Hospital and research labs wash and stain DNA arrays by hand, and results vary from one operator to the next.
We want to sell them a bench station that washes and stains sealed microarray cartridges. We expect to make 300 a year.

1. Four cartridges at once, each on its own programme. They share water, two buffers and waste.
2. The cartridge is fixed: 39 x 70 x 8 mm, with a 1.2 mm flange down one side. Its back has two septa, 24 mm apart both across and up, and two 3.2 mm locating holes 33 mm apart, one above the other.
3. Each cartridge has three 1.5 mL vials (10.8 mm across, 40 long). The station must draw from the bottom of a vial, return liquid to it, and notice a missing one.
4. Three 500 mL bottles (73 mm square, 172 high) and one of 1,000 mL for waste (92 square, 214 high) stand on the station, in sight.
5. With no cartridge in, the same liquid path must prime itself and take a weekly bleach wash. Salt buffers dry on everything.
6. Cartridges are held at a set temperature, up to 50 °C.
7. Loading is by hand, with no more than 35 N on any control.
8. At most 800 mm wide, 520 deep with everything at its front open, and 450 high in use. Two people lift it: 40 kg dry at most.
9. 100 to 240 V mains, at most 300 W. A spill must not reach mains parts.
10. One computer runs up to eight stations on a single RS-485 line, through 9-pin connectors.
11. One faulty position can be swapped without taking out its neighbours.
12. A mid-priced laboratory instrument: cost matters, but after leaks and carry-over.

The maker is an instrument firm that machines, cuts and bends sheet, prints and assembles. It buys castings, plastics by any usual process, extrusions, springs, boards and catalogue parts.

---

**Four positions and four bottles on 800 mm of bench**

Four independent programmes mean four sets of pump, valve, heater and needles. One has to come out alone, so I make each position a complete module and let the station supply only 24 V, data and shared liquids.

The bottles settle the layout. The body is about 415 mm deep over the grips and 461 with the doors of its pumps open, so a 92 mm waste bottle behind it gives 553 and breaks the limit of 520. On top, even the 172 mm bottles make 394 + 172 = 566 mm against 450. Beside the modules they fit: four modules at a 140 mm pitch with end covers are 594 wide, and a tray on the right brings the base to 711.

Each module stands between two 3 mm aluminium plates whose outer faces are 132 apart, which leaves 8 mm between modules for screw heads. At the front, two pins and one screw hold it to a bar. At the rear, a tongue on each plate enters a slot in a cross rail. Its five tubes end at a manifold under the lid.

**Putting a cartridge on its needles**

The cartridge must arrive square on two needles that reach 5.5 mm into it. A door hinged at the cartridge's foot would still lean by atan(5.5/39) = 8° when the upper needle touches, and would bend it. So the door slides, on two 6 mm stainless rails in polymer bushings. The rails lie 14 mm above the upper septum, out of the drips. Two locating pins reach 7 mm in, and so engage 1.5 mm before the needles.

A motor would add a drive to something the operator does by hand anyway. Instead a spring shuts the door, with 29 N on a cartridge and 43 N when open, and a hand lever opens it through a cam. The stroke is 12 mm. That stores 36 N x 12 mm = 0.43 J. I estimate that the cam does this in about 21° of the lever's 45°, or 24 mm at the grip, so the hand gives some 18 N on average, and about 22 N at the end, before friction. The cam ends in a dwell, where friction holds the door open.

The cam pulls 27 mm below the rail and 15.5 mm beside it: 43 N x 31 mm = 1.3 N m. Two bushings 69 mm apart take it with about 19 N each, and the rail bends by less than 0.1 mm.

With no cartridge, the spring carries the door 8 mm further. A PVC wash block then meets the needles, and a channel in it joins them, so priming and bleach follow the normal path. Its septa change from the front: the door cover pulls off, and four screws release the block.

The heater is an aluminium block with a 15 mm thermoelectric element and a finned sink behind it. Two stacks of disc springs clamp the element with 175 N over 225 mm², or 0.8 MPa. Four tubular posts carry the block. In aluminium they would leak about 9 W at 25 K, as much as the element pumps. In stainless steel, with their screws, they leak about 1.2 W.

**Three needles into three vials**

The tips must rise from the vial's bottom to clear its rim, 39 mm higher. A vertical slide would do it, but needs guides right over the salt. A short arm tilts the needles, and bends their tubes, more: at 100 mm radius the rise takes 22°, at 223 mm only 10°. I put the pivot 223 mm behind the outer needles. A 14° swing then lifts the tips at least 54 mm, and its arc shifts the needles by less than 2 mm within the vials.

Each needle hangs on its own leaf spring, which presses it on the vial's bottom with about 0.8 N. A flag on its holder enters an optical switch only when a vial lifts it. The tips are bevelled, so the bottom can't close them. A ball catch holds the raised arm: 20 N x tan 37° = 15 N at 70 mm gives 1.05 N m, against about 0.66 N m for an arm that I estimate at 0.45 kg, with its centre 150 mm from the pivot. The 0.39 N m to spare gives way to 1.4 N at the grip, some 280 mm out, and the needles would drop on a hand among the vials. So a torsion spring at the pivot must lift with more than the arm's weight; its size, the catch's hold on the lowered arm and the force at the grip have to be worked out. The three needles push the lowered arm up too, with 3 x 0.8 N x 231 mm = 0.55 N m. Of the catch's 1.05 N m, that leaves 0.5 for what the spring lifts beyond the weight.

**Liquid both ways through one path**

Eight sources and drains (three vials, two buffers, water, air, waste) could have a solenoid valve each, but that leaves eight seats and dead branches for salt to dry in. One rotary selector has a single short groove from its middle port to the chosen one. On a 14 mm radius its ports are 10.7 mm apart, enough for 8 mm tube nuts. The PTFE seal is pressed with 150 N. At a friction of 0.1 it takes 0.1 x 150 x 0.014 = 0.21 N m to turn, and I allow 0.4 on dried salt. The gear motor is rated at 0.7.

A syringe pump would stop to refill. A peristaltic pump runs on in either direction, and liquid touches only its tube. Two 1 mm tube walls in a 1.6 mm gap are squeezed by a fifth. Moving liquid at 1 bar takes only 0.1 MPa x 800 mm³ / 2π = 0.013 N m. Flattening the tube takes more and must be measured; the stepper gives 0.6 N m.

To drain a cartridge the pump reverses. The 1.4 mL in its tube and fittings would then flow back into the array, so a 3.5 mL trap between them catches it and only air goes on. A check valve keeps the shared waste line out.

**Skins, frames and wires**

At 300 a year, moulds for base, lid and side covers can't pay, so these are formed from ABS sheet with 2° of draft and trimmed. Modules come to 1,200 a year, which carries moulds for faceplate, door cover, vial holder and grips; these get draft and a straight pull. Frames are laser-cut and bent. The bridge, the door's frame and the valve housing are milled from 6061, because rail bores, post seats and bearing seats must agree. Wetted pieces are mostly acrylic, PVC, PPSU, PTFE, PP, PEEK, silicone and 316 steel. Motors, supply, fans, hinges, fittings and switches are bought.

Mains parts sit in a steel plinth under the plastic base. Six pillars pass the base through rubber seals and carry the steel deck, so the modules never rest on plastic. Cables pass in one sealed, split frame, with their latched plugs straight below its opening. On each needle arm, tubes and leads are clipped about 80 mm from the pivot, so they flex little.

Assembly runs upward: plinth, supply and pillars; base; deck with manifolds; harness; covers and lid; then the modules, built and tested on the bench. To swap one, I open the lid, part five tubes and the cable for power and data, undo the front screw, draw the module 5 mm forward off its pins, and lift it 12 mm over the bar and out.

**Against the brief**

- Four programmes, shared liquids: met by the hardware; the firmware is still to be written.
- Cartridge: it fits, but its way off the locating pins is to be tested, as the margin is thin. Of the 12 mm stroke, lever give and tolerances may take 4.7. The remaining 7.3 clears the 7 mm pins by 0.3.
- Vials: reach to the bottom met, provided the catch holds the arm down against its new spring, which is still to be shown; return of liquid and sensing to be tested. Safety of a hand among them: missed, as the raised needles can drop on it.
- Bottles: size and place met, safety from overflow missed. The supplies hold 1,500 mL and waste 1,000, with no level sensor, so the operator must empty it in time. If that is forgotten, 500 mL of one filling runs over, and all 1,500 if it started on a full bottle: a level switch at the waste bottle must stop all four pumps before it is full, at the cost of a sensor, one more wire in each module's cable and an input on each controller. The kind of sensor, its hold on a bottle that is lifted out to be emptied, and its lead's way into the body have to be worked out.
- Priming without a cartridge: met. Bleach and salt life: to be tested.
- 50 °C: to be tested. Cut-outs on block and sink open at 70 °C.
- 35 N: to be tested; up to about 22 N plus friction at the cartridge lever, and an estimated 6 to 11 N to lift the needle arm as it is, without the spring.
- Size: met. 711 wide and 394 high; 461 deep with the pump doors down. The lid, opened only for service, rises to about 590 and leans some 80 mm behind the base.
- Mass: 36 kg by estimate, to be weighed.
- Power: 4 x 2.2 A x 24 V = 211 W at most for the modules and 3 W for the exhaust fan. The supply takes 100 to 240 V, and keeps this under 300 W at any efficiency above 72 %, which such supplies exceed: met on paper.
- Spills: seals and cable frame are in place; to be tested. The air slots in the plinth's floor lie only 3.5 mm above the bench, beside the supply, and a puddle could reach them: how much higher the feet must be, or where else the air can enter, has to be worked out before release.
- Eight stations: 32 quarter-load transceivers and the computer make 9 of the line's 32 unit loads, and the plinth has openings for two 9-pin connectors: met on paper.
- Swapping one position: met.
- Leaks and carry-over: not shown. The joints need a pressure test, and what stays in valve, tubes and cartridge after a drain must be measured, with the rinse that clears it.
- Cost: not costed; parts, moulds and assembly must be priced before release.

There is no separate stop button; the mains switch cuts every drive.

The model that follows still lacks the three changes I ask for above, at the needle arm, at the waste bottle and at the plinth's feet or air slots. I won't release it until it has all three.

design.py (build123d, millimetres) builds the pieces and their assembly, and ends with product, the parts list, where each made piece names the folder of its shop programs. Its other words: bodies: what moves as one, the first standing still; joins: how the copies of a body hold; joints: a tree, each at 0 in the pose drawn; stops: copies that meet at the end of a range; followers: pushed along until they touch; springs: their two ends; cables: drawn only; order: each copy with the way it comes from, and how far; show: about six seconds of the product at work; slings: cloth or cord fast to two bodies; yearly: how many are made in a year; spec: the ratings, loads, sizes and flows of such a product; drives: what moves each axis; tools: tool points with their payload; tolerances: datums, sizes and fits that matter, by piece. Part 1 of 5:

FILE: design.py
"""Four-module microarray wash and stain station.

x runs rearward from the seam between cheek and side cover, y to the operator's left from the middle of the
modules, z up from the bench. A module's pieces have their origin on the bench under the middle of that module,
unless their function names another.
"""

import functools
import math

from build123d import *


# ---- Housing
PITCH = 140
MODULE_Y = [PITCH * k for k in (1.5, 0.5, -0.5, -1.5)]
WALL = 2.5  # formed and moulded covers
FORM_DRAFT, MOULD_DRAFT = 2, 1
BASE_LEFT, BASE_RIGHT, BASE_FRONT, BASE_REAR, SKIRT_Z = 302, -409, -85, 276, 14
BASE_EDGE = 3.8
GUTTER_AXIS, GUTTER_R = (-57, 54), 10
BASE_SWELL = (-120, -215)  # foremost point of the curved front
BASE_ARC = [(-125, 29), (46, 69), (280, 79)]
WELL_Z, WELL_LEFT, WELL_REAR, TRAY_RIGHT = 58, 288, 264, -396
POCKET_Z, POCKET_X, POCKET_LEFT = 17, (-50, 44), -302
BODY_HALF, BAND_HALF, TOP_HALF, RIM_HALF = 297, 289.5, 293.5, 282
BODY_REAR, BAND_REAR, LID_REAR = 262, 254.5, 265
SEAM = 0.6
TOP_Z, LID_Z, BAND_TOP = 392, 339, 346
LID_CROWN, LID_TAIL, LID_ARCH = (125, 393), 382, 344
SHOULDER = [(-10, 308), (140, 318), (BODY_REAR, 313)]
BROW = [(-30, 391), (-38.5, 365), (-43, 338)]  # the display band, from its top down
BAND_X, LEDGE = -40, [(-40, 306), (-69, 303)]
CHEST = [(-78.5, 236), (-85, 166)]  # the lower face, below the ledge
CHEEK_FOOT, CHEEK_POST, CHEEK_CUT = 74, -46, {1: (-81.2, 210), -1: CHEST[1]}
LID_HINGE, LID_OPEN = (257, 335), 100
STAY_FRAME, STAY_LID = (60, 290), (100, 362)  # ends of the lid's two lanyards
HINGE_STUDS = [(y, 325) for y in MODULE_Y]
LID_RIB, LID_RIB_R, LID_RIB_HALF, LID_RIB_X = 25, 3, 275, (27, LID_CROWN[0])
VENT, VENT_D, VENT_PITCH = (-232, 145), 88, 7
PORT_Z, PORT_X = 328.5, [136, 166, 196, 226]
INLET, DATA_Y, SWITCH_AT = (250, 34), (114, 166), (210, 36)
SCOOP_X, SCOOP_Z, SCOOP_DEPTH, SCOOP_T = (106, 195), (20, 46), 3, 2  # the recess that runs out ahead of the mains switch
BOTTLE_Y, WASTE_X, SUPPLY_X = -349, -3, [80.5, 154, 227.5]
TRAY_RIB_R, TRAY_RIB_H = 8, 1.2

# ---- Chassis
STEEL, FOOT_H = 2, 3.5
PLINTH_X, PLINTH_Y = (-70, 262), (-380, 293)
FLOOR_Z = FOOT_H + STEEL
FEET = [(x, y) for x in (-40, 200) for y in (243, -355)]
PILLARS = [(x, y) for x in (5, 180) for y in (262, -30, -262)]
PILLAR_D, SPIGOT_D, PILLAR_L, PILLAR_THREAD = 16, 8, WELL_Z - FLOOR_Z, 12
BASE_SEAL_T = 3  # squeezed by a fifth
PILLAR_SHOULDER = PILLAR_L - WALL - 0.8 * BASE_SEAL_T
DECK_Z, DECK_X, FRAME_Y = WELL_Z + STEEL, (-44, 245), 283
DECK_SCREWS = [(15, 69), (210, 69)]
BAR, BAR_HALF, BAR_SCREWS = 10, 278, [(-39, y) for y in (-270, -90, 90, 270)]
RAIL_X, RAIL_Z, RAIL_SCREWS = 236, (235, 305), [(216, 247), (216, 293)]
COVER_T, COVER_SCREWS = 1.5, [(248, 100), (248, 284)]
BLOCKS = [(-20, 110), (-20, 280), (30, 110), (30, 280), (220, 110), (190, 280)]
BLOCK_D, BLOCK_L = 20, BODY_HALF - WALL - FRAME_Y - STEEL
ENTRY, ENTRY_SIZE, ENTRY_OPENING = (216, 130), (38, 124, 16), (24, 86)  # the split frame by which the cables pass the base, right over their plugs
ENTRY_SCREWS, ENTRY_PITCH, ENTRY_INSERT_D = [(ENTRY[0], ENTRY[1] + s * 54) for s in (-1, 1)], 15, 5.6
*BUS_Y, FAN_Y = [ENTRY[1] + ENTRY_PITCH * k for k in (2, 1, 0, -1, -2)]
EARTH_WAY = (ENTRY[0] - 7, FAN_Y)
BUS_D, EARTH_D, FAN_LEAD_D, FAN_LEAD_Y = 4.4, 2.4, 1.4, 1.1
SUPPLY_AT, SUPPLY_SCREWS = (110, 95), [(110 + x, 95 + y) for x in (-25, 25) for y in (-75, 75)]
EARTH_STUDS, DECK_STUD, COVER_STUD = [(218, 215), (195, 215)], (205, 40), (150, 100)
HUB_AT, HUB_SIZE, HUB_HOLES = (229.5, 140, 25.5), (59, 104), [(-24, -46), (-24, 46), (9, -46), (9, 46)]
HUB_PLUGS = {"supply": (-23.5, 33), "harness": [(ENTRY[0] - HUB_AT[0], y - HUB_AT[1]) for y in (*BUS_Y, FAN_Y)]}
FAN_STUDS = [(VENT[0] + s * 41.25, VENT[1] + s * 41.25) for s in (-1, 1)]

# ---- Manifold, one behind each module. Its galleries are waste, water, buffer A and buffer B.
MANIFOLD_X, MANIFOLD_Y, MANIFOLD_Z, MANIFOLD_SCREWS = (195, 250), (12, 68), (340, 362), [(213, 30), (213, 50)]
GALLERY_X, GALLERY_Z, GALLERY_THREAD, GALLERY_TAP = [203, 222, 233, 244], 348, [8, 5, 5, 5], 6
BRANCHES = {name: (GALLERY_X[g], y) for name, g, y in (("pump", 0, 20), ("waste", 0, 60), ("water", 1, 40), ("buffer A", 2, 20), ("buffer B", 3, 60))}
AIR_VENT = (GALLERY_X[0], 40)
WASTE_LINE, SUPPLY_LINE, FITTING_H = (6, 8), (3.2, 4.8), 3  # bore and outside of the tubes from block to block
LINE_D, SLEEVE_L = 1.6, 10  # a module's tubes, of 0.8 bore; the sleeves that join them to the needles

# ---- Module: faceplate
FACE_HALF = 69.4  # at x = 0; the draft narrows it toward the front
DOOR_Y, NEEDLE_Y = 24, -35.5
SPLIT_Y, LEFT_FOOT, RIGHT_FOOT = -3.5, 218, 168
FACE_RIM = [(-38, 160), (-38, 275), (-8, 295), (-8, 335), (-1, 345), (-1, 400)]
BULGE_R, BULGE_SWING = 37, (380, 106, 489)  # section; centre and radius of its ridge
SLOT_W, SLOT_Z = 7, (183, 269)
DISPLAY_AT, DISPLAY_WINDOW, DISPLAY_X = (19.5, 370), (63, 15), -30.5
DISPLAY_SCREWS = [(DISPLAY_AT[0] + s * 37.5, DISPLAY_AT[1] - 15.5) for s in (-1, 1)]
DOOR_W, DOOR_OPENING = 54, (258, 319)
FACE_SCREWS = [(-44.5, 232), (-44.5, 288)]  # they end within the side plates, since door and needle arm pass close behind

# ---- Module: frame
PLATE_Y, PLATE_T, SHEET, MODULE_REAR = 63, 3, 2.5, 190
TRAY_Z, LIP_X, LIP_Z, LIP_HALF, PIN_Y = 74.5, -46.5, 65, 68, (34, -34)
STRIP_T, STRIP_SCREWS = 2, [(y, LIP_Z) for y in (-43.5, 43.5)]
TONGUE_Z, TONGUE_H, TONGUE_PLAY = sum(RAIL_Z) / 2, 12, 0.8  # each side plate ends in a tongue, which a slot in the rear rail holds down
TRAY_SCREWS = [(-10, 65.5), (160, 65.5)]
PUMP_WALL, VIAL_WALL, RECESS_FRONT, SHELF_Z = -18, -43.5, -46, 246.5
WALL_SCREWS = {1: [(-34, 100), (-34, 190)], -1: [(-29, 90), (-29, 148)]}
BOARD_AT, BOARD_SIZE = (131, 58, 283), (110, 88)
BOARD_HOLES = [(x, y) for x in (-50, 50) for y in (-39, 39)]
PLUGS = {"pump": (-34, -34), "valve": (-16, -34), "valve switch": (0, -34), "vial 1": (11, -34), "vial 2": (22, -34), "vial 3": (33, -34), "bus": (47, -15),
         "fan": (-48, -2), "cut-out": (-48, 10), "element": (-48, 22), "sensing": (-34, 36), "display": (-19, 36), "door switch": (-6, 36), "wash switch": (5, 36)}

# ---- Module: cartridge door. Its pieces have their origin on the cartridge's back, behind the middle of the array.
DOOR_AT = (-42, DOOR_Y, 282)
DOOR_STROKE = 12  # from the engaged cartridge; with none the door shuts further by its thickness, onto the wash block
CARTRIDGE_T, CARTRIDGE_HALF, CARTRIDGE_Z, CARTRIDGE_KEY = 8, 19.5, (-27, 43), 1.2
SEPTA, ALIGN_Z, BOSS_D = [(12, 12), (-12, -12)], 16.5, 16
HOLDER_X, HOLDER_Y, HOLDER_Z, HOLDER_EAR = (-CARTRIDGE_T, 3), (-28, 38.5), (-35, 17), -42
HOLDER_REBATE = (2, 5)  # deep and high, along its foot: the open door passes over the back of the lever's finger scoop
SLOT_HALF, SLOT_BACK, KEY_BACK, LEAD_IN = CARTRIDGE_HALF + 0.2, 0.6, 3.7 - CARTRIDGE_T, 1.5
WASH_FRONT, WASH_TOP, WINDOW = -17.5, 21.5, 14
PORT_NEEDLE_X = (-5.5, 24.5)
WASH_SCREWS, WASH_SCREW_X = [(y, z) for y in (-23.5, 23.5) for z in (-17.5, 13)], WASH_FRONT + 2
COVER_PEGS, PEG_D, PEG_BUSH = [(-19, 0), (19, 0)], 3.6, (3, 7, 6)  # bore, outside and length of the rubber bushes that grip the cover's pegs
ROD_D, ROD_L, ROD_Y, ROD_Z = 6, 101, (33, -52), 26
SPRING_D, SPRING_WIRE = 10, 1.1
FRONT_LUG, REAR_LUG, LUG_TOP, BUSH_D = (21, 31), (90, 100), 33, 8
ARM_Z, ARM_W, ARM_SCREWS, ARM_PINS = (-8, 9), 14, [(-30, -4), (-30, 5)], [(-37.5, -5), (-37.5, 6)]
ROLLER_AT, ROLLER_D = (66, -1), 14
BRIDGE_X, WING_Z = (40, 54), (16, 38)
BRIDGE_END_SCREWS, BRIDGE_FOOT_SCREWS = [(47, 17)], [(47, -6), (47, 6)]
HEATER_X, HEATER_HALF, HEATER_Z = (3, 9), 17, (-26, 26)
POSTS, POST_D, POST_X = [(y, z) for y in (-12, 12) for z in (-21.5, 22)], 6, (HEATER_X[1] - 1.5, BRIDGE_X[0] + 3)
ELEMENT_X, ELEMENT_HALF = (8.5, 12), 7.5
THERMISTOR_AT, THERMISTOR_Z, CUT_OUTS = (6, 6), (9, 21), [(-6, 13), (29.5, 0)]
SINK_Y, SINK_X, SINK_SCREWS, SINK_SPRING_X = (-16.5, 23.5), (57.5, 61.5, 91.5), [(-11.5, 4.5), (11.5, -4.5)], (4, 7)
SINK_FAN_AT, SINK_FAN_PITCH = (sum(SINK_Y) / 2, 0), 32
SINK_FAN_SCREWS = [(SINK_FAN_AT[0] + s * SINK_FAN_PITCH / 2, s * SINK_FAN_PITCH / 2) for s in (-1, 1)]
SENSE_AT, SENSE_SIZE, SENSE_HOLES = (57, -6, 42), (64, 26), [(-27, -8.5), (27, -8.5)]
SENSE_PLUGS = {"controller": (8, 7), "needles": (-8, 7), "thermistor": (-20, 7)}

# ---- Module: cartridge lever. Its pieces have their origin on the pivot, in the middle of the module.
LEVER_AT, LEVER_SWING, DWELL = (-30, 0, 230), 45, 6
LEVER_T, LEVER_FLAT, EAR_Y = 3, 7, (-1, 57)
CAM_Y, CAM_SCREWS, CAM_HOLE = (-46, -41), [(40, -1), (52, -1)], 4.3
PIVOT_SCREWS = [(14, -6), (42, -6)]
GRIP_SCREWS = [(-49, DOOR_Y), (-58, DOOR_Y)]

# ---- Module: needle arm
ARM_PIVOT, ARM_STOP, ARM_SHAFT_D, ARM_SWING = (165, 135), (125, 135), 8, 14
NEEDLE_PITCH, NEEDLE_D = 22, 1.2
NEEDLES = [(-58, NEEDLE_Y + NEEDLE_PITCH), (-82, NEEDLE_Y), (-58, NEEDLE_Y - NEEDLE_PITCH)]
CARRIER_Z, CARRIER_HALF, CARRIER_T = 177, 26.5, 2
JAW_Z, SEAT_Z, FLOAT = 169.5, 182.5, 3  # a needle on its vial's bottom stands midway between its stops
LEAF_T, LEAF_W, LEAF_X, LEAF_SET = 0.5, 8, (7, 62, 88, 131), 12
TIP_SCREW_X, ROOT_SCREW_X, ROOT_HOLE, LEAF_SKEW = 10.5, (95, 125), 3.2, (-3, 0, 3)  # the outer leaves lean in, clear of the carrier's bends
SWITCH_Z, SWITCH_X, SWITCH_EARS, SWITCH_FACE, SWITCH_GAP, SWITCH_BEAM = 196.5, 13.5, 9, 10, 5, 9
BRACKET_X, BRACKET_SCREWS = (-42, -13.5), [(-38, NEEDLE_Y), (-17.5, NEEDLE_Y)]
BRACKET_PINS = [(-39, NEEDLE_Y + 5.5), (-16.5, NEEDLE_Y - 5.5)]
GRIP_PIN = (-113, 196)
EAR_SCREWS = [(148, 169), (170, 169)]
CATCH_AT, ARM_CLIP_X, BUS_CLIP = (100, 161), 95, (180, 185)
CATCH_BALL, CATCH_HOLE = 4, 2.4  # the ball bears 37 degrees off its axis: it holds the arm with 15 N, and lets go at 6 to 11 N on the grip
CATCH_SINK = (CATCH_BALL - math.sqrt(CATCH_BALL**2 - CATCH_HOLE**2)) / 2
VIAL_Z, VIAL_D, VIAL_L, SHELF_T = 149, 10.8, 40, 4
VIAL_SCREWS, VIAL_FOOT = [(NEEDLE_Y - 14.5, 95), (NEEDLE_Y + 14.5, 95), (NEEDLE_Y, 142.5)], TRAY_Z + 2

# ---- Module: pump. Its pieces have their origin on the axis, on the front of the pump wall.
PUMP_AT = (PUMP_WALL, 31, 122)
TRACK_R, TUBE_D, TUBE_BORE, TUBE_X, TUBE_TOP = 23, 4.8, 2.8, -13, 76
PUMP_ROLLER_D, PUMP_GAP = 12, 1.6  # the tube's two walls are squeezed by a fifth
PUMP_ROLLER_L, PUMP_FLANGE_D, PUMP_FLANGE_T = 11.7, 14.6, (1.9, 1.5)  # the flanges run 0.3 off the track; their thickness at root and rim
PUMP_ROLLER_R = TRACK_R - PUMP_GAP - PUMP_ROLLER_D / 2
TUBE_R = TRACK_R - TUBE_D / 2
NEMA23 = [(s * 23.57, t * 23.57) for s in (-1, 1) for t in (-1, 1)]  # NEMA 23 flange: 47.14 square, pilot 38.1
CLAMP_Z, CLAMP_SCREW_Y, ELBOW_THREAD, ADAPTER_L = 39, 13, 7, 16
CHECK_VALVE_L, CHECK_VALVE_D, CHECK_INLET = 26, 10, (13, -16)  # on the pump's outlet; where its air inlet ends
TRAP_D, TRAP_L, TRAP_AT, TRAP_CLAMP_Z = 16, 42, (28, 53.5, 219), 236  # between cartridge and pump
TRAP_SCREW = (TRAP_AT[0] - 14, TRAP_CLAMP_Z)
PANE_Y, PULL_Z, PULL_T = (-2.5, 67.5), (201, 212), 3
DOOR_HINGE, DOOR_OPEN, PANE_T = (-50.5, 77.5), 90, 4
PANE_SCREWS, LEAF_SCREWS = [(10, 85), (54, 85)], [(-33, 12), (-33, 50)]

# ---- Module: selector valve. Its pieces have their origin on the axis, on the gearhead's face.
VALVE_AT = (102, 41, 190)
VALVE_HALF, VALVE_L, VALVE_BORE, STATOR_T = 22, 44, 34, 12
PORT_R, PORT_COUNT = 14, 8
GEAR_SCREWS = [(s * 9.9, t * 9.9) for s in (-1, 1) for t in (-1, 1)]
STATOR_SCREWS = [(s * 17, t * 17) for s in (-1, 1) for t in (-1, 1)]
ENCODER_R, ENCODER_HOLE, HOME_ANGLE = 14, 1.5, 105  # the circle of the disc's holes; the switch's beam crosses the disc on it
VALVE_MOUNT, VALVE_SWITCH_Z, SEAL_PINS = [(9, -15), (19, -15)], ENCODER_R + SWITCH_BEAM, [(-11, 0), (11, 0)]

# ---- Threads and fits
THREAD = {2.5: 0.45, 3: 0.5, 4: 0.7, 5: 0.8, 6: 1.0}  # pitches
GALLERY_BORE = {5: 4.2, 8: 6.8}  # the tap drills of its threads
PLAY = 0.04  # off the shaft of a running fit
CLEAR = {2.5: 2.9, 3: 3.4, 4: 4.5}
CLINCH = {3: 4.2, 4: 5.4}  # holes for self-clinching nuts and standoffs

ADD, CUT, KEEP = Mode.ADD, Mode.SUBTRACT, Mode.INTERSECT
AXES = {"x": (1, 0, 0), "y": (0, 1, 0), "z": (0, 0, 1)}


# ======================================================================== Sketching and features
class Via(tuple):
    """A point of a contour that an arc passes through."""


def contour(*points):
    """A face from its corners (u, v), rounded corners (u, v, radius) and Via points."""
    at, runs = [Vector(p[0], p[1]) for p in points], []
    for k, p in enumerate(points):
        if len(p) == 3 and p[2]:
            a, b = (at[k - 1] - at[k]).normalized(), (at[(k + 1) % len(at)] - at[k]).normalized()
            half = math.acos(a.dot(b)) / 2
            runs.append([at[k] + a * (p[2] / math.tan(half)), at[k] + (a + b).normalized() * (p[2] / math.sin(half) - p[2]), at[k] + b * (p[2] / math.tan(half))])
        else:
            runs.append([at[k]])
    edges = []
    for k, run in enumerate(runs):
        ahead = runs[(k + 1) % len(runs)][0]
        if isinstance(points[k], Via):
            edges.append(Edge.make_three_point_arc(runs[k - 1][-1], run[0], ahead))
            continue
        if len(run) == 3:
            edges.append(Edge.make_three_point_arc(*run))
        if not isinstance(points[(k + 1) % len(runs)], Via) and (ahead - run[-1]).length > 1e-6:
            edges.append(Edge.make_line(run[-1], ahead))
    face = Face(Wire(edges))
    return face if face.normal_at().Z > 0 else -face


def oblong(u0, u1, v0, v1, radius=0):
    return contour((u0, v0, radius), (u1, v0, radius), (u1, v1, radius), (u0, v1, radius))


def disc(centre, d):
    return Face(Wire.make_circle(d / 2, Plane(origin=(*centre, 0))))


def polar(radius, degrees, centre=(0, 0)):
    return (centre[0] + radius * math.cos(math.radians(degrees)), centre[1] + radius * math.sin(math.radians(degrees)))


def turned(point, degrees, centre=(0, 0)):
    u, v = point[0] - centre[0], point[1] - centre[1]
    return polar(math.hypot(u, v), math.degrees(math.atan2(v, u)) + degrees, centre)


def hexagon(flats):
    return contour(*[polar(flats / math.sqrt(3), 60 * k) for k in range(6)])


def grown(face, amount):
    return Face(face.outer_wire().offset_2d(amount, kind=Kind.INTERSECTION)) if amount else face


def strip(t, *line, radius=None):
    """The section of a sheet bent along a line. The line is one face of the sheet, and the metal lies to its left."""
    at, radius = [Vector(*p) for p in line], radius or t
    ways = [(b - a).normalized() for a, b in zip(at, at[1:])]
    near, far = [], []
    for p, a, b in zip(at, [ways[0], *ways], [*ways, ways[-1]]):
        turn = a.cross(b).Z
        q = p + Vector(-a.Y - b.Y, a.X + b.X) * (t / (1 + a.dot(b)))
        radii = (0, 0) if abs(turn) < 1e-9 else (radius + t, radius) if turn > 0 else (radius, radius + t)
        near.append((p.X, p.Y, radii[0]))
        far.append((q.X, q.Y, radii[1]))
    return contour(*near, *far[::-1])


def plane(axis, at):
    """The sketch plane across an axis. Its u and v are y, z for "x"; x, z for "y"; x, y for "z"."""
    return {"x": Plane.YZ, "y": Plane.XZ, "z": Plane.XY}[axis].offset(-at if axis == "y" else at)


def prism(axis, start, end, *faces, mode=ADD):
    """Sketches the faces across an axis, and extrudes them from start to end."""
    with BuildSketch(plane(axis, start)) as sketch:
        add(list(faces))
    extrude(sketch.sketch, amount=end - start, dir=AXES[axis], mode=mode)


def drafted(axis, start, end, face, degrees, mode=ADD):
    """The same, narrowing toward the end by a draft angle."""
    if degrees < 0:  # one that widens is drawn from its wide end
        return drafted(axis, end, start, grown(face, abs(end - start) * math.tan(math.radians(-degrees))), -degrees, mode)
    base = plane(axis, start) * face
    if base.normal_at().dot(Vector(AXES[axis])) * (end - start) < 0:
        base = -base
    extrude(base, amount=abs(end - start), taper=degrees, mode=mode)


def box(x, y, z, mode=ADD):
    prism("z", *z, oblong(*sorted(x), *sorted(y)), mode=mode)


def rods(axis, start, end, centres, d, mode=ADD):
    prism(axis, start, end, *[disc(c, d) for c in centres], mode=mode)


def holes(axis, start, end, centres, d):
    rods(axis, start, end, centres, d, CUT)


def tapped(axis, face, depth, centres, d):
    """Blind threads from a face; the tap drill goes three pitches further."""
    holes(axis, face, face + depth, centres, d)
    holes(axis, face, face + depth + math.copysign(3 * THREAD[d], depth), centres, d - THREAD[d])


def countersunk(axis, face, depth, centres):
    """Holes for ISO 10642 M3 screws."""
    holes(axis, face, face + depth, centres, CLEAR[3])
    holes(axis, face, face - math.copysign(0.5, depth), centres, 6.8)
    for centre in centres:
        drafted(axis, face, face + math.copysign(1.8, depth), disc(centre, 6.8), 45, CUT)


def lathe(*profile, mode=ADD):
    """Revolves a profile of (radius, z) about the z axis."""
    with BuildSketch(Plane.XZ) as sketch:
        add(contour(*profile))
    revolve(sketch.sketch, Axis.Z, mode=mode)


def sharp_edges(part):
    """The creases of a solid."""
    sides = {}
    for face in part.faces():
        for edge in face.edges():
            sides.setdefault(edge, []).append(face)
    return [e for e, f in sides.items() if len(f) == 2 and f[0].normal_at(e @ 0.5).dot(f[1].normal_at(e @ 0.5)) < 0.97]


def moved(points, by):
    return [tuple(a + b for a, b in zip(p, by)) for p in points]


def across(at, axis):
    """The two coordinates of a point that lie across an axis."""
    return tuple(v for v, name in zip(at, "xyz") if name != axis)


# ======================================================================== Covers
def base_top(drop=0):
    a, b, c = moved(BASE_ARC, (0, -drop))
    return a, Via(b), c


@functools.cache
def base_body(inset=0):
    """The base as a solid, down to the forming table; with an inset, the room under its skin."""
    plan = contour((BASE_REAR, BASE_LEFT), (BASE_FRONT, BASE_LEFT), (BASE_FRONT, -15), Via(BASE_SWELL), (BASE_FRONT - 2, BASE_RIGHT), (BASE_REAR, BASE_RIGHT))
    radius, floor = BASE_EDGE - inset, POCKET_Z - inset

    def hill(drop):
        return contour(*base_top(drop), (BASE_ARC[2][0], 0), (BASE_ARC[0][0], 0))

    with BuildPart() as rim:  # round the well that takes modules and bottles
        prism("y", -420, 320, hill(inset - 0.15))
        drafted("z", floor - 1, 100, oblong(-115, WELL_REAR - 1.4 + inset, TRAY_RIGHT - inset, WELL_LEFT + inset, 3 + inset), -FORM_DRAFT, CUT)
        fillet([e for e in sharp_edges(rim.part) if e.center().Z > 25 and -120 < e.center().X < 275 and -410 < e.center().Y < 310], radius)
    with BuildPart() as well:  # its floor, with the waste bottle's pocket
        prism("y", -420, 320, hill(inset - 0.15))
        box((-130, 300), (-420, 320), (WELL_Z - inset, 100), CUT)
        drafted("z", floor, 70, oblong(POCKET_X[0] - inset, POCKET_X[1] + inset, -440, POCKET_LEFT + inset, 3 + inset), -FORM_DRAFT, CUT)
        fillet([e for e in sharp_edges(well.part) if e.center().Z > 42 and -60 < e.center().X < 55 and -410 < e.center().Y < -290 and e.length < 122], radius)
    with BuildPart() as body:
        drafted("z", SKIRT_Z - 8, 90, grown(plan, -inset), FORM_DRAFT)
        prism("y", -420, 320, hill(inset), mode=KEEP)
        fillet([e for e in sharp_edges(body.part) if e.center().Z > SKIRT_Z - 7], radius)
        with BuildPart(mode=CUT):
            box((-70, 274), (-406, 298), (10, 100))
            add([rim.part, well.part], mode=CUT)
        (x, z), r, end = GUTTER_AXIS, GUTTER_R + inset, RIM_HALF - GUTTER_R
        with BuildPart(mode=CUT):  # the gutter takes what drips off the modules
            with Locations((x, 0, z)):
                Cylinder(r, 2 * end, rotation=(90, 0, 90))
            with Locations((x, end, z), (x, -end, z)):
                Sphere(r, rotation=(0, -90, 0))
        fillet([e for e in sharp_edges(body.part) if abs(e.center().X - x) < r and abs(e.center().Y) < end + r and e.center().Z > 40], radius)
        ribs = [((a + b) / 2, WELL_Z + TRAY_RIB_H - TRAY_RIB_R) for a, b in zip(SUPPLY_X, SUPPLY_X[1:])]  # part the bottles' places in the tray
        rods("y", TRAY_RIGHT - 5, POCKET_LEFT, ribs, 2 * (TRAY_RIB_R - inset))
        with Locations([(x, POCKET_LEFT, z) for x, z in ribs]):
            Sphere(TRAY_RIB_R - inset, rotation=(90, 0, 0))
    return body.part


REAR_WINDOWS = [(INLET[0] - 29, INLET[0] + 29, 18, 52, 3.5), (DATA_Y[0] - 27, DATA_Y[1] + 29, 18, 52, 3.5)]
SWITCH_WINDOW = (SCOOP_X[0], SWITCH_AT[0] + 14, *SCOOP_Z, 1.6)


def entry_outline(size, margin=0):
    (x, y), wide, long = ENTRY, size[0] / 2 + margin, size[1] / 2 + margin
    return x - wide, x + wide, y - long, y + long, 3


def make_base():
    with BuildPart() as base:
        add(base_body())
        add(base_body(WALL), mode=CUT)
        box((-130, 300), (-420, 320), (0, SKIRT_Z), CUT)
        holes("z", WELL_Z - 5, WELL_Z + 1, PILLARS, SPIGOT_D + 2)  # room for the skin to grow in the warm
        prism("z", WELL_Z - 5, WELL_Z + 1, oblong(*entry_outline(ENTRY_OPENING)), mode=CUT)
        holes("z", WELL_Z - 5, WELL_Z + 1, ENTRY_SCREWS, ENTRY_INSERT_D)
        prism("x", BASE_REAR - 6, BASE_REAR + 1, *[oblong(*window) for window in REAR_WINDOWS], mode=CUT)
        prism("y", BASE_LEFT - 6, BASE_LEFT + 1, oblong(*SWITCH_WINDOW), mode=CUT)
    return base.part


def scoop_body(outset=0):
    """The recess as a solid; with an outset, its skin too. Origin: on the inside of the base's wall, in the middle of the recess's deep end; z points inward."""
    length, half = SCOOP_X[1] - SCOOP_X[0], (SCOOP_Z[1] - SCOOP_Z[0]) / 2 + outset
    slope, top = SCOOP_DEPTH / length, SCOOP_DEPTH + outset
    section = plane("x", 10) * contour((-half - 0.5, -5), (half + 0.5, -5), (half - 0.5, top + 10 * slope, 1 + outset), (0.5 - half, top + 10 * slope, 1 + outset))
    with BuildPart() as body:
        extrude(section, amount=(length + 20) * math.hypot(1, slope), dir=(-1, 0, -slope))
        box((-length - 10, 10), (-30, 30), (0, 20), KEEP)
    return body.part


def make_switch_scoop():
    """Bonded behind a window: formed in one with the base, the recess would lock the tool"""
    length, half = SCOOP_X[1] - SCOOP_X[0], (SCOOP_Z[1] - SCOOP_Z[0]) / 2 + 5.5
    with BuildPart() as scoop:
        box((-length - 8, 0), (-half, half), (0, SCOOP_T))
        add(scoop_body(SCOOP_T))
        add(scoop_body(), mode=CUT)
        box((-length - 8, 0), (-half, half), (0, 20), KEEP)
    return scoop.part


def scoop_seat():
    z, lean = sum(SCOOP_Z) / 2, math.tan(math.radians(FORM_DRAFT))
    return Pos(SCOOP_X[1], BASE_LEFT - WALL - (z - SKIRT_Z + 8) * lean - 0.02, z) * Rot(90 + FORM_DRAFT, 0, 0)


def lid_top(drop=0):
    return (-10, TOP_Z - 0.3 - drop), Via((LID_CROWN[0], LID_CROWN[1] - drop)), (LID_REAR + 5, LID_TAIL - 0.5 - drop)


def lid_side(inset=0):
    """The arc of the lid's side, as (y, z)."""
    return (BODY_HALF + 0.3 - inset, LID_Z - 9), (BODY_HALF - 1.2 - inset, 364), (TOP_HALF - 0.6 - inset, 398)


@functools.cache
def lid_body(inset=0):
    low, slope = LID_Z - 9, math.tan(math.radians(FORM_DRAFT))
    with BuildPart() as body:
        prism("y", -300, 300, contour(*lid_top(inset), (LID_REAR + 5, low), (-10, low)))
        foot, belly, top = [y for y, _ in lid_side(inset)]
        prism("x", -10, 280, contour((-foot, low), (foot, low), Via((belly, 364)), (top, 398), (-top, 398), Via((-belly, 364))), mode=KEEP)
        rear = LID_REAR - inset
        prism("y", -300, 300, contour((-10, low), (rear + 9 * slope, low), (rear - 61 * slope, 400), (-10, 400)), mode=KEEP)
        fillet([e for e in sharp_edges(body.part) if e.center().Z > low + 1 and e.center().X > -9], WALL + 1.5 - inset)
    return body.part


def lid_edge():
    """The arched lower edge of the lid's sides."""
    return (SEAM, LID_Z), Via((130, LID_ARCH)), (LID_REAR - 8, LID_Z)


def make_lid():
    with BuildPart() as lid:
        add(lid_body())
        add(lid_body(WALL), mode=CUT)
        prism("y", -310, 310, contour(*lid_edge(), (280, LID_Z), (280, 400), (SEAM, 400)), mode=KEEP)
    return lid.part


def make_lid_rib():
    """A square tube, bonded under the lid from side to side"""
    half = LID_RIB / 2
    with BuildPart() as rib:
        prism("y", -LID_RIB_HALF, LID_RIB_HALF, oblong(-half, half, -LID_RIB, 0, LID_RIB_R) - oblong(WALL - half, half - WALL, WALL - LID_RIB, -WALL, LID_RIB_R - WALL))
    return rib.part


def rib_seat(x):
    """The chord under the lid's crown that a rib is bonded to."""
    crown = Edge.make_three_point_arc(*lid_top(WALL))
    lean = math.degrees(math.asin((x - crown.arc_center.X) / crown.radius))
    u, v = polar(math.sqrt(crown.radius**2 - (LID_RIB / 2 - LID_RIB_R) ** 2) - 0.02, 90 - lean, tuple(crown.arc_center))
    return Pos(u, 0, v) * Rot(0, lean, 0)


@functools.cache
def side_body(side, inset=0):
    """A side cover as a solid: the wall up to its arched shoulder, and the band set back above it."""
    root = FRAME_Y - 6
    with BuildPart() as body:
        a, b, c = moved(SHOULDER, (0, 0.7 - inset))
        rear = BODY_REAR + 0.3 - inset
        drafted("y", side * root, side * (BODY_HALF - inset), contour(a, Via(b), (rear, c[1]), (rear, 40), (a[0], 40)), FORM_DRAFT)
        fillet([e for e in sharp_edges(body.part) if abs(e.center().Y) > root + 1 and e.center().X > 0 and e.center().Z > 50], WALL + 0.5 - inset)
        with BuildPart() as band:
            drafted("y", side * root, side * (BAND_HALF - inset), oblong(-8, BAND_REAR + 0.3 - inset, 290, BAND_TOP + 12), FORM_DRAFT)
            fillet([e for e in sharp_edges(band.part) if abs(e.center().Y) > root + 1 and e.center().X > 200], WALL + 0.5 - inset)
    return body.part


def side_cover(side):
    with BuildPart() as cover:
        add(side_body(side))
        add(side_body(side, WALL), mode=CUT)
        box((SEAM, 280), (side * (FRAME_Y + 0.4), side * 300), (WELL_Z + 0.5, BAND_TOP), KEEP)
        if side > 0:
            prism("y", 280, 300, contour(*base_top(-0.8), (BASE_ARC[2][0], 0), (BASE_ARC[0][0], 0)), mode=CUT)
        else:
            holes("y", -300, -280, [(x, PORT_Z) for x in PORT_X], 10.5)
    return cover.part


def make_left_cover():
    return side_cover(1)


def make_right_cover():
    return side_cover(-1)


@functools.cache
def cheek_body(side, inset=0):
    """A cheek as a solid: the front's profile, one cover thick, beside the outer module."""
    root, (nose, under) = RIM_HALF - 3, CHEEK_CUT[side]
    lower = contour((10, CHEEK_FOOT), (CHEEK_POST, CHEEK_FOOT), (CHEEK_POST, under, 1), (nose, under), Via(CHEST[0]), LEDGE[1], (10, 310))
    band = oblong(BAND_X, 10, 290, 360)
    head = contour((10, LID_Z + 0.2), BROW[2], Via(BROW[1]), BROW[0], (10, TOP_Z + 0.3))
    with BuildPart() as body:
        drafted("y", side * root, side * (BODY_HALF - inset), grown(lower, 0.3 - inset), FORM_DRAFT)
        fillet([e for e in sharp_edges(body.part) if abs(e.center().Y) > root + 1 and e.center().X < 5], WALL + 0.3 - inset)
        with BuildPart() as brow:
            drafted("y", side * root, side * 300, grown(head, 0.3 - inset), FORM_DRAFT)
            a, b, c = [(side * y, z) for y, z in lid_side(inset)]
            prism("x", -50, 20, contour((side * 270, 330), a, Via(b), c, (side * 270, 398)), mode=KEEP)
            fillet([e for e in sharp_edges(brow.part) if abs(e.center().Y) > root + 1 and e.center().X < 5], WALL + 0.3 - inset)
        with BuildPart() as waist:
            drafted("y", side * root, side * (BAND_HALF - inset), grown(band, 0.2 - inset), FORM_DRAFT)
            fillet([e for e in sharp_edges(waist.part) if abs(e.center().Y) > root + 1 and e.center().X < -30], WALL + 0.3 - inset)
    return body.part


def cheek(side):
    with BuildPart() as shell:
        add(cheek_body(side))
        add(cheek_body(side, WALL), mode=CUT)
        box((-100, -SEAM), (side * RIM_HALF, side * 300), (60, 400), KEEP)
    return shell.part


def make_left_cheek():
    return cheek(1)


def make_right_cheek():
    return cheek(-1)


def make_rear_cover():
    """A panel of its own between the side covers"""
    shoulder, inner = SHOULDER[2][1], BODY_REAR - COVER_T
    with BuildPart() as cover:
        prism("y", -FRAME_Y, FRAME_Y, strip(COVER_T, (BODY_REAR, WELL_Z + 3), (BODY_REAR, shoulder - 3), (BAND_REAR, shoulder + 4.5), (BAND_REAR, LID_HINGE[1] - 3)))
        for side in (-1, 1):
            box((inner - 1, BODY_REAR + 1), (side * (FRAME_Y - 4), side * 290), (83, 303), CUT)
        prism("z", 85, 301, strip(COVER_T, (240, -FRAME_Y), (BODY_REAR, -FRAME_Y), (BODY_REAR, FRAME_Y), (240, FRAME_Y)))
        prism("y", -290, 290, contour((239, 285), (256, 302), (239, 302)), mode=CUT)  # room for the brake's punch
        rows = [VENT_PITCH * (k - 5.5) for k in range(12)]
        slots = [oblong(VENT[0] - half, VENT[0] + half, VENT[1] + z - 1.75, VENT[1] + z + 1.75, 1.7) for z in rows for half in [round(math.sqrt(VENT_D**2 / 4 - z * z)) - 3]]
        prism("x", inner - 1, BODY_REAR + 1, *slots, mode=CUT)
        holes("x", inner - 1, BODY_REAR + 1, [*FAN_STUDS, COVER_STUD], 4)
        holes("x", BAND_REAR - 3, BAND_REAR + 1, HINGE_STUDS, 3.8)
        holes("y", -290, 290, COVER_SCREWS, CLINCH[3])
    return cover.part


def make_port_plate():
    """Origin: its back, in the middle of the four ports."""
    middle = sum(PORT_X) / len(PORT_X)
    with BuildPart() as plate:
        prism("z", 0, 1, oblong(-63, 59, -9.5, 9.5, 1.5))
        holes("z", 0, 1, [(x - middle, 0) for x in PORT_X], 10.5)
    return plate.part


def make_mounting_block():
    """Bonded inside a formed cover to take its screw"""
    with BuildPart() as block:
        lathe((1.35, 0), (BLOCK_D / 2 - 0.5, 0), (BLOCK_D / 2, 0.5), (BLOCK_D / 2, BLOCK_L), (1.35, BLOCK_L))
    return block.part


# ======================================================================== Faceplate and its mouldings
def foot_line(z):
    """A lower edge of the faceplate: it rises 3 degrees toward the front, for draft."""
    return [(x, z + (FACE_RIM[0][0] - x) * math.tan(math.radians(3))) for x in (-120, 20)]


@functools.cache
def faceplate_body(inset=0):
    """The faceplate as a solid; with an inset, the room behind its skin."""
    slope = math.tan(math.radians(MOULD_DRAFT))
    profile = contour((20, 150), (20, TOP_Z + 1), BROW[0], Via(BROW[1]), BROW[2], (BAND_X, 335), *LEDGE, Via(CHEST[0]), (-86.2, 150))
    half, split = FACE_HALF - inset, SPLIT_Y - inset
    with BuildPart() as body:
        prism("y", -70, 70, grown(profile, -inset))
        x, z, ridge = BULGE_SWING
        with BuildSketch(Plane.XY.offset(z)) as section:
            add(disc((x - ridge + BULGE_R, NEEDLE_Y), 2 * (BULGE_R - inset)))
        with BuildPart() as bulge:
            revolve(section.sketch, Axis((x, 0, z), (0, 1, 0)), 23)
            box((-120, -66), (-80, 10), (150, 297), KEEP)
        prism("z", 100, 400, contour((10, half + 10 * slope), (-120, half - 120 * slope), (-120, 120 * slope - half), (10, -half - 10 * slope)), mode=KEEP)
        prism("y", -80, 80, contour(*foot_line(RIGHT_FOOT), (20, 90), (-120, 90)), mode=CUT)
        with BuildPart(mode=CUT):
            prism("y", -20, 80, contour(*foot_line(LEFT_FOOT), (20, 90), (-120, 90)))
            prism("z", 80, 240, contour((20, split + 58 * slope), (-120, split - 82 * slope), (-120, 80), (20, 80)), mode=KEEP)
        for floor, reach, low, high, width, corner, lean in ((-35, 16, 313, 345, 23, 15, 16), (-64, 24, 200, 248.5, 23.5, 17, 12)):  # finger scoops over the door and round the lever
            left, right = DOOR_Y + width + inset, DOOR_Y - width - inset
            scoop = contour((right, low - inset), (left, low - inset), (left, high + inset, corner + inset), (right, high + inset, corner + inset))
            with BuildPart(mode=CUT):
                drafted("x", floor + inset, floor - reach, scoop, -lean)
                box((-100, 0), (-10, 60), (max(low, LEFT_FOOT - 5), 360), KEEP)
    return body.part


def display_window():
    (y, z), (wide, high) = DISPLAY_AT, DISPLAY_WINDOW
    return oblong(y - wide / 2, y + wide / 2, z - high / 2, z + high / 2, 1)


def faceplate_moulding():
    window = display_window()
    with BuildPart() as plate:
        add(faceplate_body())
        add(faceplate_body(WALL), mode=CUT)
        prism("y", -80, 80, contour(*FACE_RIM, (30, 400), (30, 160)), mode=CUT)
        with BuildPart():  # the window's frame, and bosses for the display
            drafted("x", DISPLAY_X, -45, grown(window, 1.8), -14)
            for centre in DISPLAY_SCREWS:
                drafted("x", DISPLAY_X + 7, -45, disc(centre, 5.4), -MOULD_DRAFT)
            add(faceplate_body(WALL / 2), mode=KEEP)
        drafted("x", DISPLAY_X + 0.5, -46, window, -14, CUT)
        for centre in DISPLAY_SCREWS:
            drafted("x", DISPLAY_X + 7, DISPLAY_X - 6, disc(centre, 2.35), 0.5, CUT)
        drafted("x", -25, -85, oblong(DOOR_Y - DOOR_W / 2 - 0.6, DOOR_Y + DOOR_W / 2 + 0.6, DOOR_OPENING[0] + 0.6, DOOR_OPENING[1], 1.5), -0.6, CUT)
        drafted("x", -55, -70, oblong(6, 38, 205, 241.5, 3), -MOULD_DRAFT, CUT)  # for the cartridge lever
        drafted("x", -60, -110, oblong(NEEDLE_Y - SLOT_W / 2 + 0.4, NEEDLE_Y + SLOT_W / 2 - 0.4, *SLOT_Z, 3), -MOULD_DRAFT, CUT)
        drafted("x", BAND_X + 0.5, BAND_X - 1, oblong(-55, -43, 318.5, 330.5, 1), -10, CUT)  # seat of the number label
    return plate.part


FACE_SIDE = FACE_HALF + FACE_SCREWS[0][0] * math.tan(math.radians(MOULD_DRAFT))


def make_faceplate():
    with BuildPart() as plate:
        add(faceplate_moulding())
        for side in (-1, 1):
            countersunk("y", side * FACE_SIDE, -side * 3.5, FACE_SCREWS)
    return plate.part


@functools.cache
def door_cover_body(inset=0):
    with BuildPart() as body:
        prism("y", -30, 30, grown(contour((12, -21.6), (-34, -20.8), (-27.8, 22), (12, 33.5)), -inset))
        half = DOOR_W / 2 - inset
        prism("z", -30, 40, contour((12, half + 0.1), (-40, half - 0.45), (-40, 0.45 - half), (12, -half - 0.1)), mode=KEEP)
        fillet([e for e in sharp_edges(body.part) if e.center().X < 8], WALL + 0.2 - inset)
    return body.part


NOTCH_HALF, NOTCH_X = SLOT_HALF + CARTRIDGE_KEY + LEAD_IN, (3, HOLDER_X[0] - LEAD_IN)  # it ends where the slot's lead-in begins
CARTRIDGE_NOTCH = (-NOTCH_HALF, NOTCH_HALF, 20, 45)
DOOR_COVER_RIM = [(WASH_FRONT, -30), (WASH_FRONT, 17.6), (2, 23), (2, 40)]


def make_door_cover():
    """It pulls off to the front, and bares the wash block's screws."""
    window = oblong(-WINDOW / 2, WINDOW / 2, -WINDOW / 2, WINDOW / 2, 1)
    r, slope, root, tip = PEG_D / 2, math.tan(math.radians(MOULD_DRAFT)), -12.5, PEG_BUSH[2] - 0.5
    peg = turned_part((0, root), (r - root * slope, root), (r - (tip - 1) * slope, tip - 1), (r - 0.6, tip), (0, tip))
    with BuildPart() as cover:
        add(door_cover_body())
        add(door_cover_body(2), mode=CUT)
        with BuildPart():
            drafted("x", WASH_FRONT - 0.3, -36, grown(window, 1.6), -9)
            add(door_cover_body(1), mode=KEEP)
        prism("y", -30, 30, contour(*DOOR_COVER_RIM, (20, 40), (20, -30)), mode=CUT)
        drafted("x", WASH_FRONT, -37, window, -9, CUT)
        with Locations(on("+x", WASH_FRONT, COVER_PEGS)):
            add(peg)
        drafted("x", *NOTCH_X, oblong(*CARTRIDGE_NOTCH), MOULD_DRAFT, CUT)
    return cover.part


def thumb_dish(crown, share, radius, depth, inset):
    """Cuts a round dish into a grip's crown, which is an arc through three points (x, z)."""
    arc = Edge.make_three_point_arc(*crown)
    centre = arc @ share + (arc % share).rotate(Axis.Z, 90) * (radius - depth)
    with Locations((centre.X, 0, centre.Y)):
        Sphere(radius + inset, mode=CUT)


CARTRIDGE_GRIP_CROWN, NEEDLE_GRIP_CROWN = [(-90, -1), (-64, 16), (-38, 17.5)], [(-33, -10), (-14, 4.8), (3, 4.5)]
CARTRIDGE_GRIP_NOTCH = [(-7.6, 0), (7.6, 0), (7.2, LEVER_FLAT + LEVER_T), (-7.2, LEVER_FLAT + LEVER_T)]
CARTRIDGE_GRIP_SOLE = [(-90, -10.5), (-66, -1), (-38, 3)]


@functools.cache
def cartridge_grip_body(inset=0):
    """Origin: the lever's pivot, in the middle of the grip."""
    with BuildPart() as body:
        drafted("z", -14, 24, oblong(-84 + inset, -42 - inset, -17.5 + inset, 17.5 - inset, 8 - inset), 4)
        a, b, c = moved(CARTRIDGE_GRIP_CROWN, (0, -inset))
        prism("y", -20, 20, contour((a[0], -14), a, Via(b), c, (c[0], -14)), mode=KEEP)
        fillet([e for e in sharp_edges(body.part) if e.center().Z > -13], 5 - inset)
        thumb_dish(CARTRIDGE_GRIP_CROWN, 0.4, 22, 1.2, inset)
    return body.part


def make_cartridge_grip():
    centres, seat = [(x, y - DOOR_Y) for x, y in GRIP_SCREWS], LEVER_FLAT + LEVER_T
    with BuildPart() as grip:
        add(cartridge_grip_body())
        add(cartridge_grip_body(WALL), mode=CUT)
        with BuildPart():
            for centre in centres:
                drafted("z", seat, 24, disc(centre, 7.2), -MOULD_DRAFT)
            add(cartridge_grip_body(WALL / 2), mode=KEEP)
        prism("y", -20, 20, contour(*CARTRIDGE_GRIP_SOLE, (-38, -20), (-90, -20)), mode=CUT)
        prism("x", -47, -38, contour(*CARTRIDGE_GRIP_NOTCH), mode=CUT)
        for centre in centres:
            drafted("z", seat, seat + 4.6, disc(centre, 4), 0.5, CUT)  # for M3 heat-set inserts
    return grip.part


NEEDLE_GRIP_SLOT = [(-1.8, -10), (1.8, -10), (1.1, 3.1), (-1.1, 3.1)]
NEEDLE_GRIP_SOLE = [(-33, -11.5), (-24, -10.5), (-15, -6), (8, -6.5)]


@functools.cache
def needle_grip_body(inset=0):
    """The paddle. Origin: the pin that holds the grip."""
    with BuildPart() as body:
        drafted("z", -15, 12, oblong(-27.5 + inset, -3 - inset, -15.3 + inset, 15.3 - inset, 7.5 - inset), 4)
        a, b, c = moved(NEEDLE_GRIP_CROWN, (0, -inset))
        prism("y", -20, 20, contour((a[0], -20), a, Via(b), c, (c[0], -20)), mode=KEEP)
        fillet([e for e in sharp_edges(body.part) if e.center().Z > -14], 4 - inset)
        thumb_dish(NEEDLE_GRIP_CROWN, 0.48, 22, 1.5, inset)
    return body.part


def needle_grip_moulding():
    with BuildPart() as grip:
        add(needle_grip_body())
        with BuildPart() as neck:
            drafted("z", -12, 5.2, oblong(-9, 5.5, -4.7, 4.7, 1.8), 1.5)
            fillet(neck.edges().group_by(Axis.Z)[-1], 1.2)
        add(needle_grip_body(WALL), mode=CUT)
        prism("y", -20, 20, contour(*NEEDLE_GRIP_SOLE, (8, -20), (-33, -20)), mode=CUT)
        prism("x", -8, 8, contour(*NEEDLE_GRIP_SLOT), mode=CUT)
    return grip.part


def make_needle_grip():
    with BuildPart() as grip:
        add(needle_grip_moulding())
        holes("y", -6, 6, [(0, 0)], 2)
    return grip.part


def vial_seat(x):
    """The height of the vial shelf, which has draft."""
    return VIAL_Z - (VIAL_WALL - WALL - x) * math.tan(math.radians(0.6))


def make_vial_holder():
    """Origin: on the bench, under the middle needle's y."""
    back, front = VIAL_WALL, VIAL_WALL - WALL

    def both(*half):
        return contour(*half, *[(p[0], -p[1], *p[2:]) for p in half[::-1]])

    with BuildPart() as holder:
        drafted("x", back, front, oblong(-31, 31, VIAL_FOOT, 162, 2), 2)
        with BuildPart():  # the forks that the vials hang in
            prism("z", 140, 150, both((front + 1, 30.8), (-66, 30.5, 1.2), (-66, 27.7, 1.2), (-52.5, 27.5, 5.4), (-52.5, 16.5, 5.4), (-66, 16.3, 1.5), (-66, 9, 3), (-91, 8.6, 1.2), (-91, 5.8, 1.2), (-76.5, 5.5, 5.4)))
            prism("y", -35, 35, contour((front + 1, vial_seat(front + 1)), (-95, vial_seat(-95)), (-95, 2 * VIAL_Z - SHELF_T - vial_seat(-95)), (front + 1, VIAL_Z - SHELF_T)), mode=KEEP)
        drafted("x", front + 1, -55, disc((0, VIAL_SCREWS[-1][1]), 6.2), MOULD_DRAFT)
        with BuildPart():  # a rib under the middle fork
            drafted("x", front + 1, -75, oblong(-1.3, 1.3, 130, VIAL_Z - 2), 0.6)
            prism("y", -2, 2, contour((front + 1, 135), (-75, VIAL_Z - SHELF_T), (-75, VIAL_Z), (front + 1, VIAL_Z)), mode=KEEP)
        with BuildPart():  # the scalloped foot
            prism("z", 80, 110, both((front + 1, 30.6), (-66, 30.2, 1), (-66, 27.6, 1), (-55, 27, 4), (-55, 13.5, 4), (-88, 9.4, 1), (-88, 7, 1), (-74, 6.2, 5.5)))
            prism("y", -35, 35, contour((front + 1, 106), Via((-70, 103)), (-90, 95), (-90, 87.5), (front + 1, 86)), mode=KEEP)
        with BuildPart(mode=CUT):
            drafted("x", back, -76, oblong(-10.2, 10.2, 89, 102.3), 3)
            rods("z", 80, 110, [(-80, 0)], 16, CUT)
        for side in (-1, 1):
            drafted("x", back, -52.5, oblong(*sorted((side * 12, side * 28)), 89, 102.5), 2, CUT)
        for y, z in VIAL_SCREWS[:2]:
            drafted("x", -52.5, back, disc((y - NEEDLE_Y, z), 6.2), MOULD_DRAFT)
        for y, z in VIAL_SCREWS:
            drafted("x", back, -52.5, disc((y - NEEDLE_Y, z), 2.35), 0.5, CUT)
    return holder.part


# ======================================================================== Chassis
INLET_SCREWS = [(INLET[0] + s * 20, INLET[1]) for s in (-1, 1)]

def make_plinth():
    (front, rear), (right, left), zone = PLINTH_X, PLINTH_Y, 2 * STEEL + 0.5
    with BuildPart() as pan:
        prism("y", right + zone, left - zone, strip(STEEL, (front, 22), (front, FOOT_H), (rear, FOOT_H), (rear, WELL_Z - 4)))
        prism("x", front + zone, rear - zone, strip(STEEL, (right, SKIRT_Z), (right, FOOT_H), (left, FOOT_H), (left, 22)))
        x, z = SWITCH_AT
        prism("y", left - STEEL, left, contour((x - 30, 21), (x - 30, WELL_Z - 4, 3), (rear - zone, WELL_Z - 4), (rear - zone, 21)))
        prism("y", left - STEEL, left, oblong(x - 9.6, x + 9.6, z - 6.5, z + 6.5), mode=CUT)  # rocker switch, 19.2 x 13
        holes("z", 0, 8, PILLARS + SUPPLY_SCREWS, CLEAR[4])
        holes("z", 0, 8, moved(HUB_HOLES, HUB_AT), CLINCH[3])
        holes("z", 0, 8, EARTH_STUDS, 4)
        prism("z", 0, 8, *[oblong(60, 160, y - 2, y + 2, 1.9) for y in range(-110, -40, 10)], mode=CUT)  # air for the supply
        y, z = INLET
        prism("x", rear - 3, rear + 1, oblong(y - 14, y + 14, z - 14, z + 14, 1), *[oblong(v - 16, v + 16, z - 7.5, z + 7.5, 2) for v in DATA_Y], mode=CUT)  # IEC 60320 C14; DE-9
        holes("x", rear - 3, rear + 1, INLET_SCREWS, CLINCH[3])
    return pan.part


def make_pillar():
    """Its spigot passes the base, so that the deck is screwed down on metal; its shoulder holds the base up on a rubber seal."""
    r, spigot = PILLAR_D / 2, SPIGOT_D / 2
    with BuildPart() as pillar:
        lathe((0, 0), (r - 0.5, 0), (r, 0.5), (r, PILLAR_SHOULDER), (spigot, PILLAR_SHOULDER), (spigot, PILLAR_L - 0.3), (spigot - 0.3, PILLAR_L), (0, PILLAR_L))
        tapped("z", 0, PILLAR_THREAD, [(0, 0)], 4)
        tapped("z", PILLAR_L, -PILLAR_THREAD, [(0, 0)], 4)
    return pillar.part


LOCATING_PINS = [(y + v, LIP_Z) for y in MODULE_Y for v in PIN_Y]


def make_deck():
    (front, rear), zone = DECK_X, 2 * STEEL + 0.5
    with BuildPart() as deck:
        prism("y", zone - FRAME_Y, FRAME_Y - zone, strip(STEEL, (front, WELL_Z), (rear, WELL_Z), (rear, 80)))
        prism("x", 3, rear - 10, strip(STEEL, (-FRAME_Y, 78), (-FRAME_Y, WELL_Z), (FRAME_Y, WELL_Z), (FRAME_Y, 78)))
        for side in (-1, 1):
            for x in (1, rear - 10):
                box((x, x + 2), (side * (FRAME_Y - zone - 1), side * 290), (50, 90), CUT)
        holes("z", WELL_Z, DECK_Z, PILLARS + BAR_SCREWS, CLEAR[4])
        holes("z", WELL_Z, DECK_Z, [DECK_STUD], 4)
        prism("z", WELL_Z, DECK_Z, oblong(*entry_outline(ENTRY_SIZE, 1.5)), mode=CUT)
        holes("y", -290, 290, DECK_SCREWS, CLINCH[4])
    return deck.part


def make_locating_bar():
    """Takes each module's two pins and its one screw."""
    front = DECK_X[0]
    with BuildPart() as bar:
        box((front, front + BAR), (-BAR_HALF, BAR_HALF), (DECK_Z, DECK_Z + BAR))
        holes("x", front, front + BAR, [(y, LIP_Z) for y in MODULE_Y], 4)
        holes("x", front, front + BAR, LOCATING_PINS, 3)
        holes("z", DECK_Z, DECK_Z + BAR, BAR_SCREWS, 4)
    return bar.part


def make_side_frame():
    """Origin: its inner face."""
    horn = Edge.make_three_point_arc(*lid_top(WALL)).position_at(20 / 280).Y  # the shut lid lies on it
    with BuildPart() as frame:
        prism("y", 0, STEEL, contour((2, WELL_Z), (256, WELL_Z, 2), (256, 306, 2), (60, 306, 10), (24, horn, 2), (8, horn, 2), (8, 298, 4), (-34, 298, 3), (-34, 82, 3), (2, 82, 3)))
        prism("y", 0, STEEL, oblong(60, 180, 130, 250, 15), mode=CUT)
        holes("y", 0, STEEL, DECK_SCREWS + RAIL_SCREWS, CLEAR[4])
        holes("y", 0, STEEL, COVER_SCREWS, CLEAR[3])
        holes("y", 0, STEEL, BLOCKS, 4)
        holes("y", 0, STEEL, [STAY_FRAME], CLINCH[4])
    return frame.part


SHELF_SCREWS = [(x, y + v) for y in MODULE_Y for x, v in MANIFOLD_SCREWS]


def make_rear_rail():
    """Its shelf carries the manifolds above the ports, so that the waste runs off by itself. Its slots take the modules' tongues."""
    shelf, right, left = MANIFOLD_Z[0], MODULE_Y[-1] + MANIFOLD_Y[0] - 2, MODULE_Y[0] + MANIFOLD_Y[1] - 2
    wide, high = PLATE_T / 2 + TONGUE_PLAY, TONGUE_H / 2 + TONGUE_PLAY
    tongues = [y + side * (PLATE_Y + PLATE_T / 2) for y in MODULE_Y for side in (-1, 1)]
    with BuildPart() as rail:
        prism("z", *RAIL_Z, strip(STEEL, (205, -FRAME_Y), (RAIL_X, -FRAME_Y), (RAIL_X, FRAME_Y), (205, FRAME_Y)))
        prism("y", right, left, strip(STEEL, (RAIL_X, RAIL_Z[1]), (RAIL_X, shelf), (MANIFOLD_X[0], shelf)))
        holes("y", -290, 290, RAIL_SCREWS, CLINCH[4])
        holes("z", shelf - STEEL, shelf, SHELF_SCREWS, CLEAR[4])
        holes("x", RAIL_X - STEEL, RAIL_X, HINGE_STUDS[:-1], 11)  # for a socket on the hinge's nuts
        prism("x", RAIL_X - STEEL, RAIL_X, *[oblong(y - wide, y + wide, TONGUE_Z - high, TONGUE_Z + high, 0.8) for y in tongues], mode=CUT)
    return rail.part


def make_manifold():
    """Four galleries run through it, from block to block. The waste gallery is vented, and its branches enter from above."""
    (right, left), (low, top), ports = MANIFOLD_Y, MANIFOLD_Z, [*BRANCHES.values(), AIR_VENT]
    with BuildPart() as block:
        prism("z", low, top, oblong(*MANIFOLD_X, right, left, 1))
        for x, size in zip(GALLERY_X, GALLERY_THREAD):
            holes("y", right, left, [(x, GALLERY_Z)], GALLERY_BORE[size])
            holes("y", right, right + GALLERY_TAP, [(x, GALLERY_Z)], size)
            holes("y", left, left - GALLERY_TAP, [(x, GALLERY_Z)], size)
        holes("z", top, top - 6.5, ports, 6)  # M6 flat-bottom ports for 1.6 mm tube
        holes("z", top, top - 8, ports, 5)
        holes("z", top, GALLERY_Z, ports, 1.5)
        holes("z", low, top, MANIFOLD_SCREWS, CLEAR[4])
    return block.part


def bare_board(size, mounts):
    with BuildPart() as board:
        prism("z", 0, 1.6, oblong(-size[0] / 2, size[0] / 2, -size[1] / 2, size[1] / 2))
        holes("z", 0, 1.6, mounts, 3.2)
    return board.part


def make_distribution_board():
    return bare_board(HUB_SIZE, HUB_HOLES + [(HUB_SIZE[0] / 2 - 4.94, y - HUB_AT[1] + s * 12.5) for y in DATA_Y for s in (-1, 1)])  # DE-9 flanges


def make_controller_board():
    return bare_board(BOARD_SIZE, BOARD_HOLES)


def make_sensing_board():
    return bare_board(SENSE_SIZE, SENSE_HOLES)


# ======================================================================== Module frame
def make_module_floor():
    low, inner = WELL_Z + 1, PLATE_Y - 2 * SHEET - 0.5
    with BuildPart() as floor:
        prism("y", -inner, inner, strip(SHEET, (MODULE_REAR - 10, TRAY_Z), (LIP_X, TRAY_Z), (LIP_X, low)))
        prism("x", LIP_X, LIP_X + SHEET, oblong(-LIP_HALF, LIP_HALF, low, TRAY_Z - 2 * SHEET - 0.5, 2))
        prism("x", -26, MODULE_REAR - 10, strip(SHEET, (PLATE_Y, low + 1.5), (PLATE_Y, TRAY_Z), (-PLATE_Y, TRAY_Z), (-PLATE_Y, low + 1.5)))
        for side in (-1, 1):
            box((-29, -26), (side * (inner - 1.5), side * 70), (50, 90), CUT)
        holes("y", -70, 70, TRAY_SCREWS, CLINCH[3])
        holes("x", LIP_X, LIP_X + SHEET, [(0, LIP_Z)], CLEAR[4])
        holes("x", LIP_X, LIP_X + SHEET, [(PIN_Y[0], LIP_Z)], 3.2)
        holes("x", LIP_X, LIP_X + SHEET, [(PIN_Y[1], LIP_Z)], 3.5)
        holes("x", LIP_X, LIP_X + SHEET, STRIP_SCREWS, 3)
        holes("z", TRAY_Z - SHEET, TRAY_Z, LEAF_SCREWS, CLEAR[3])
    return floor.part
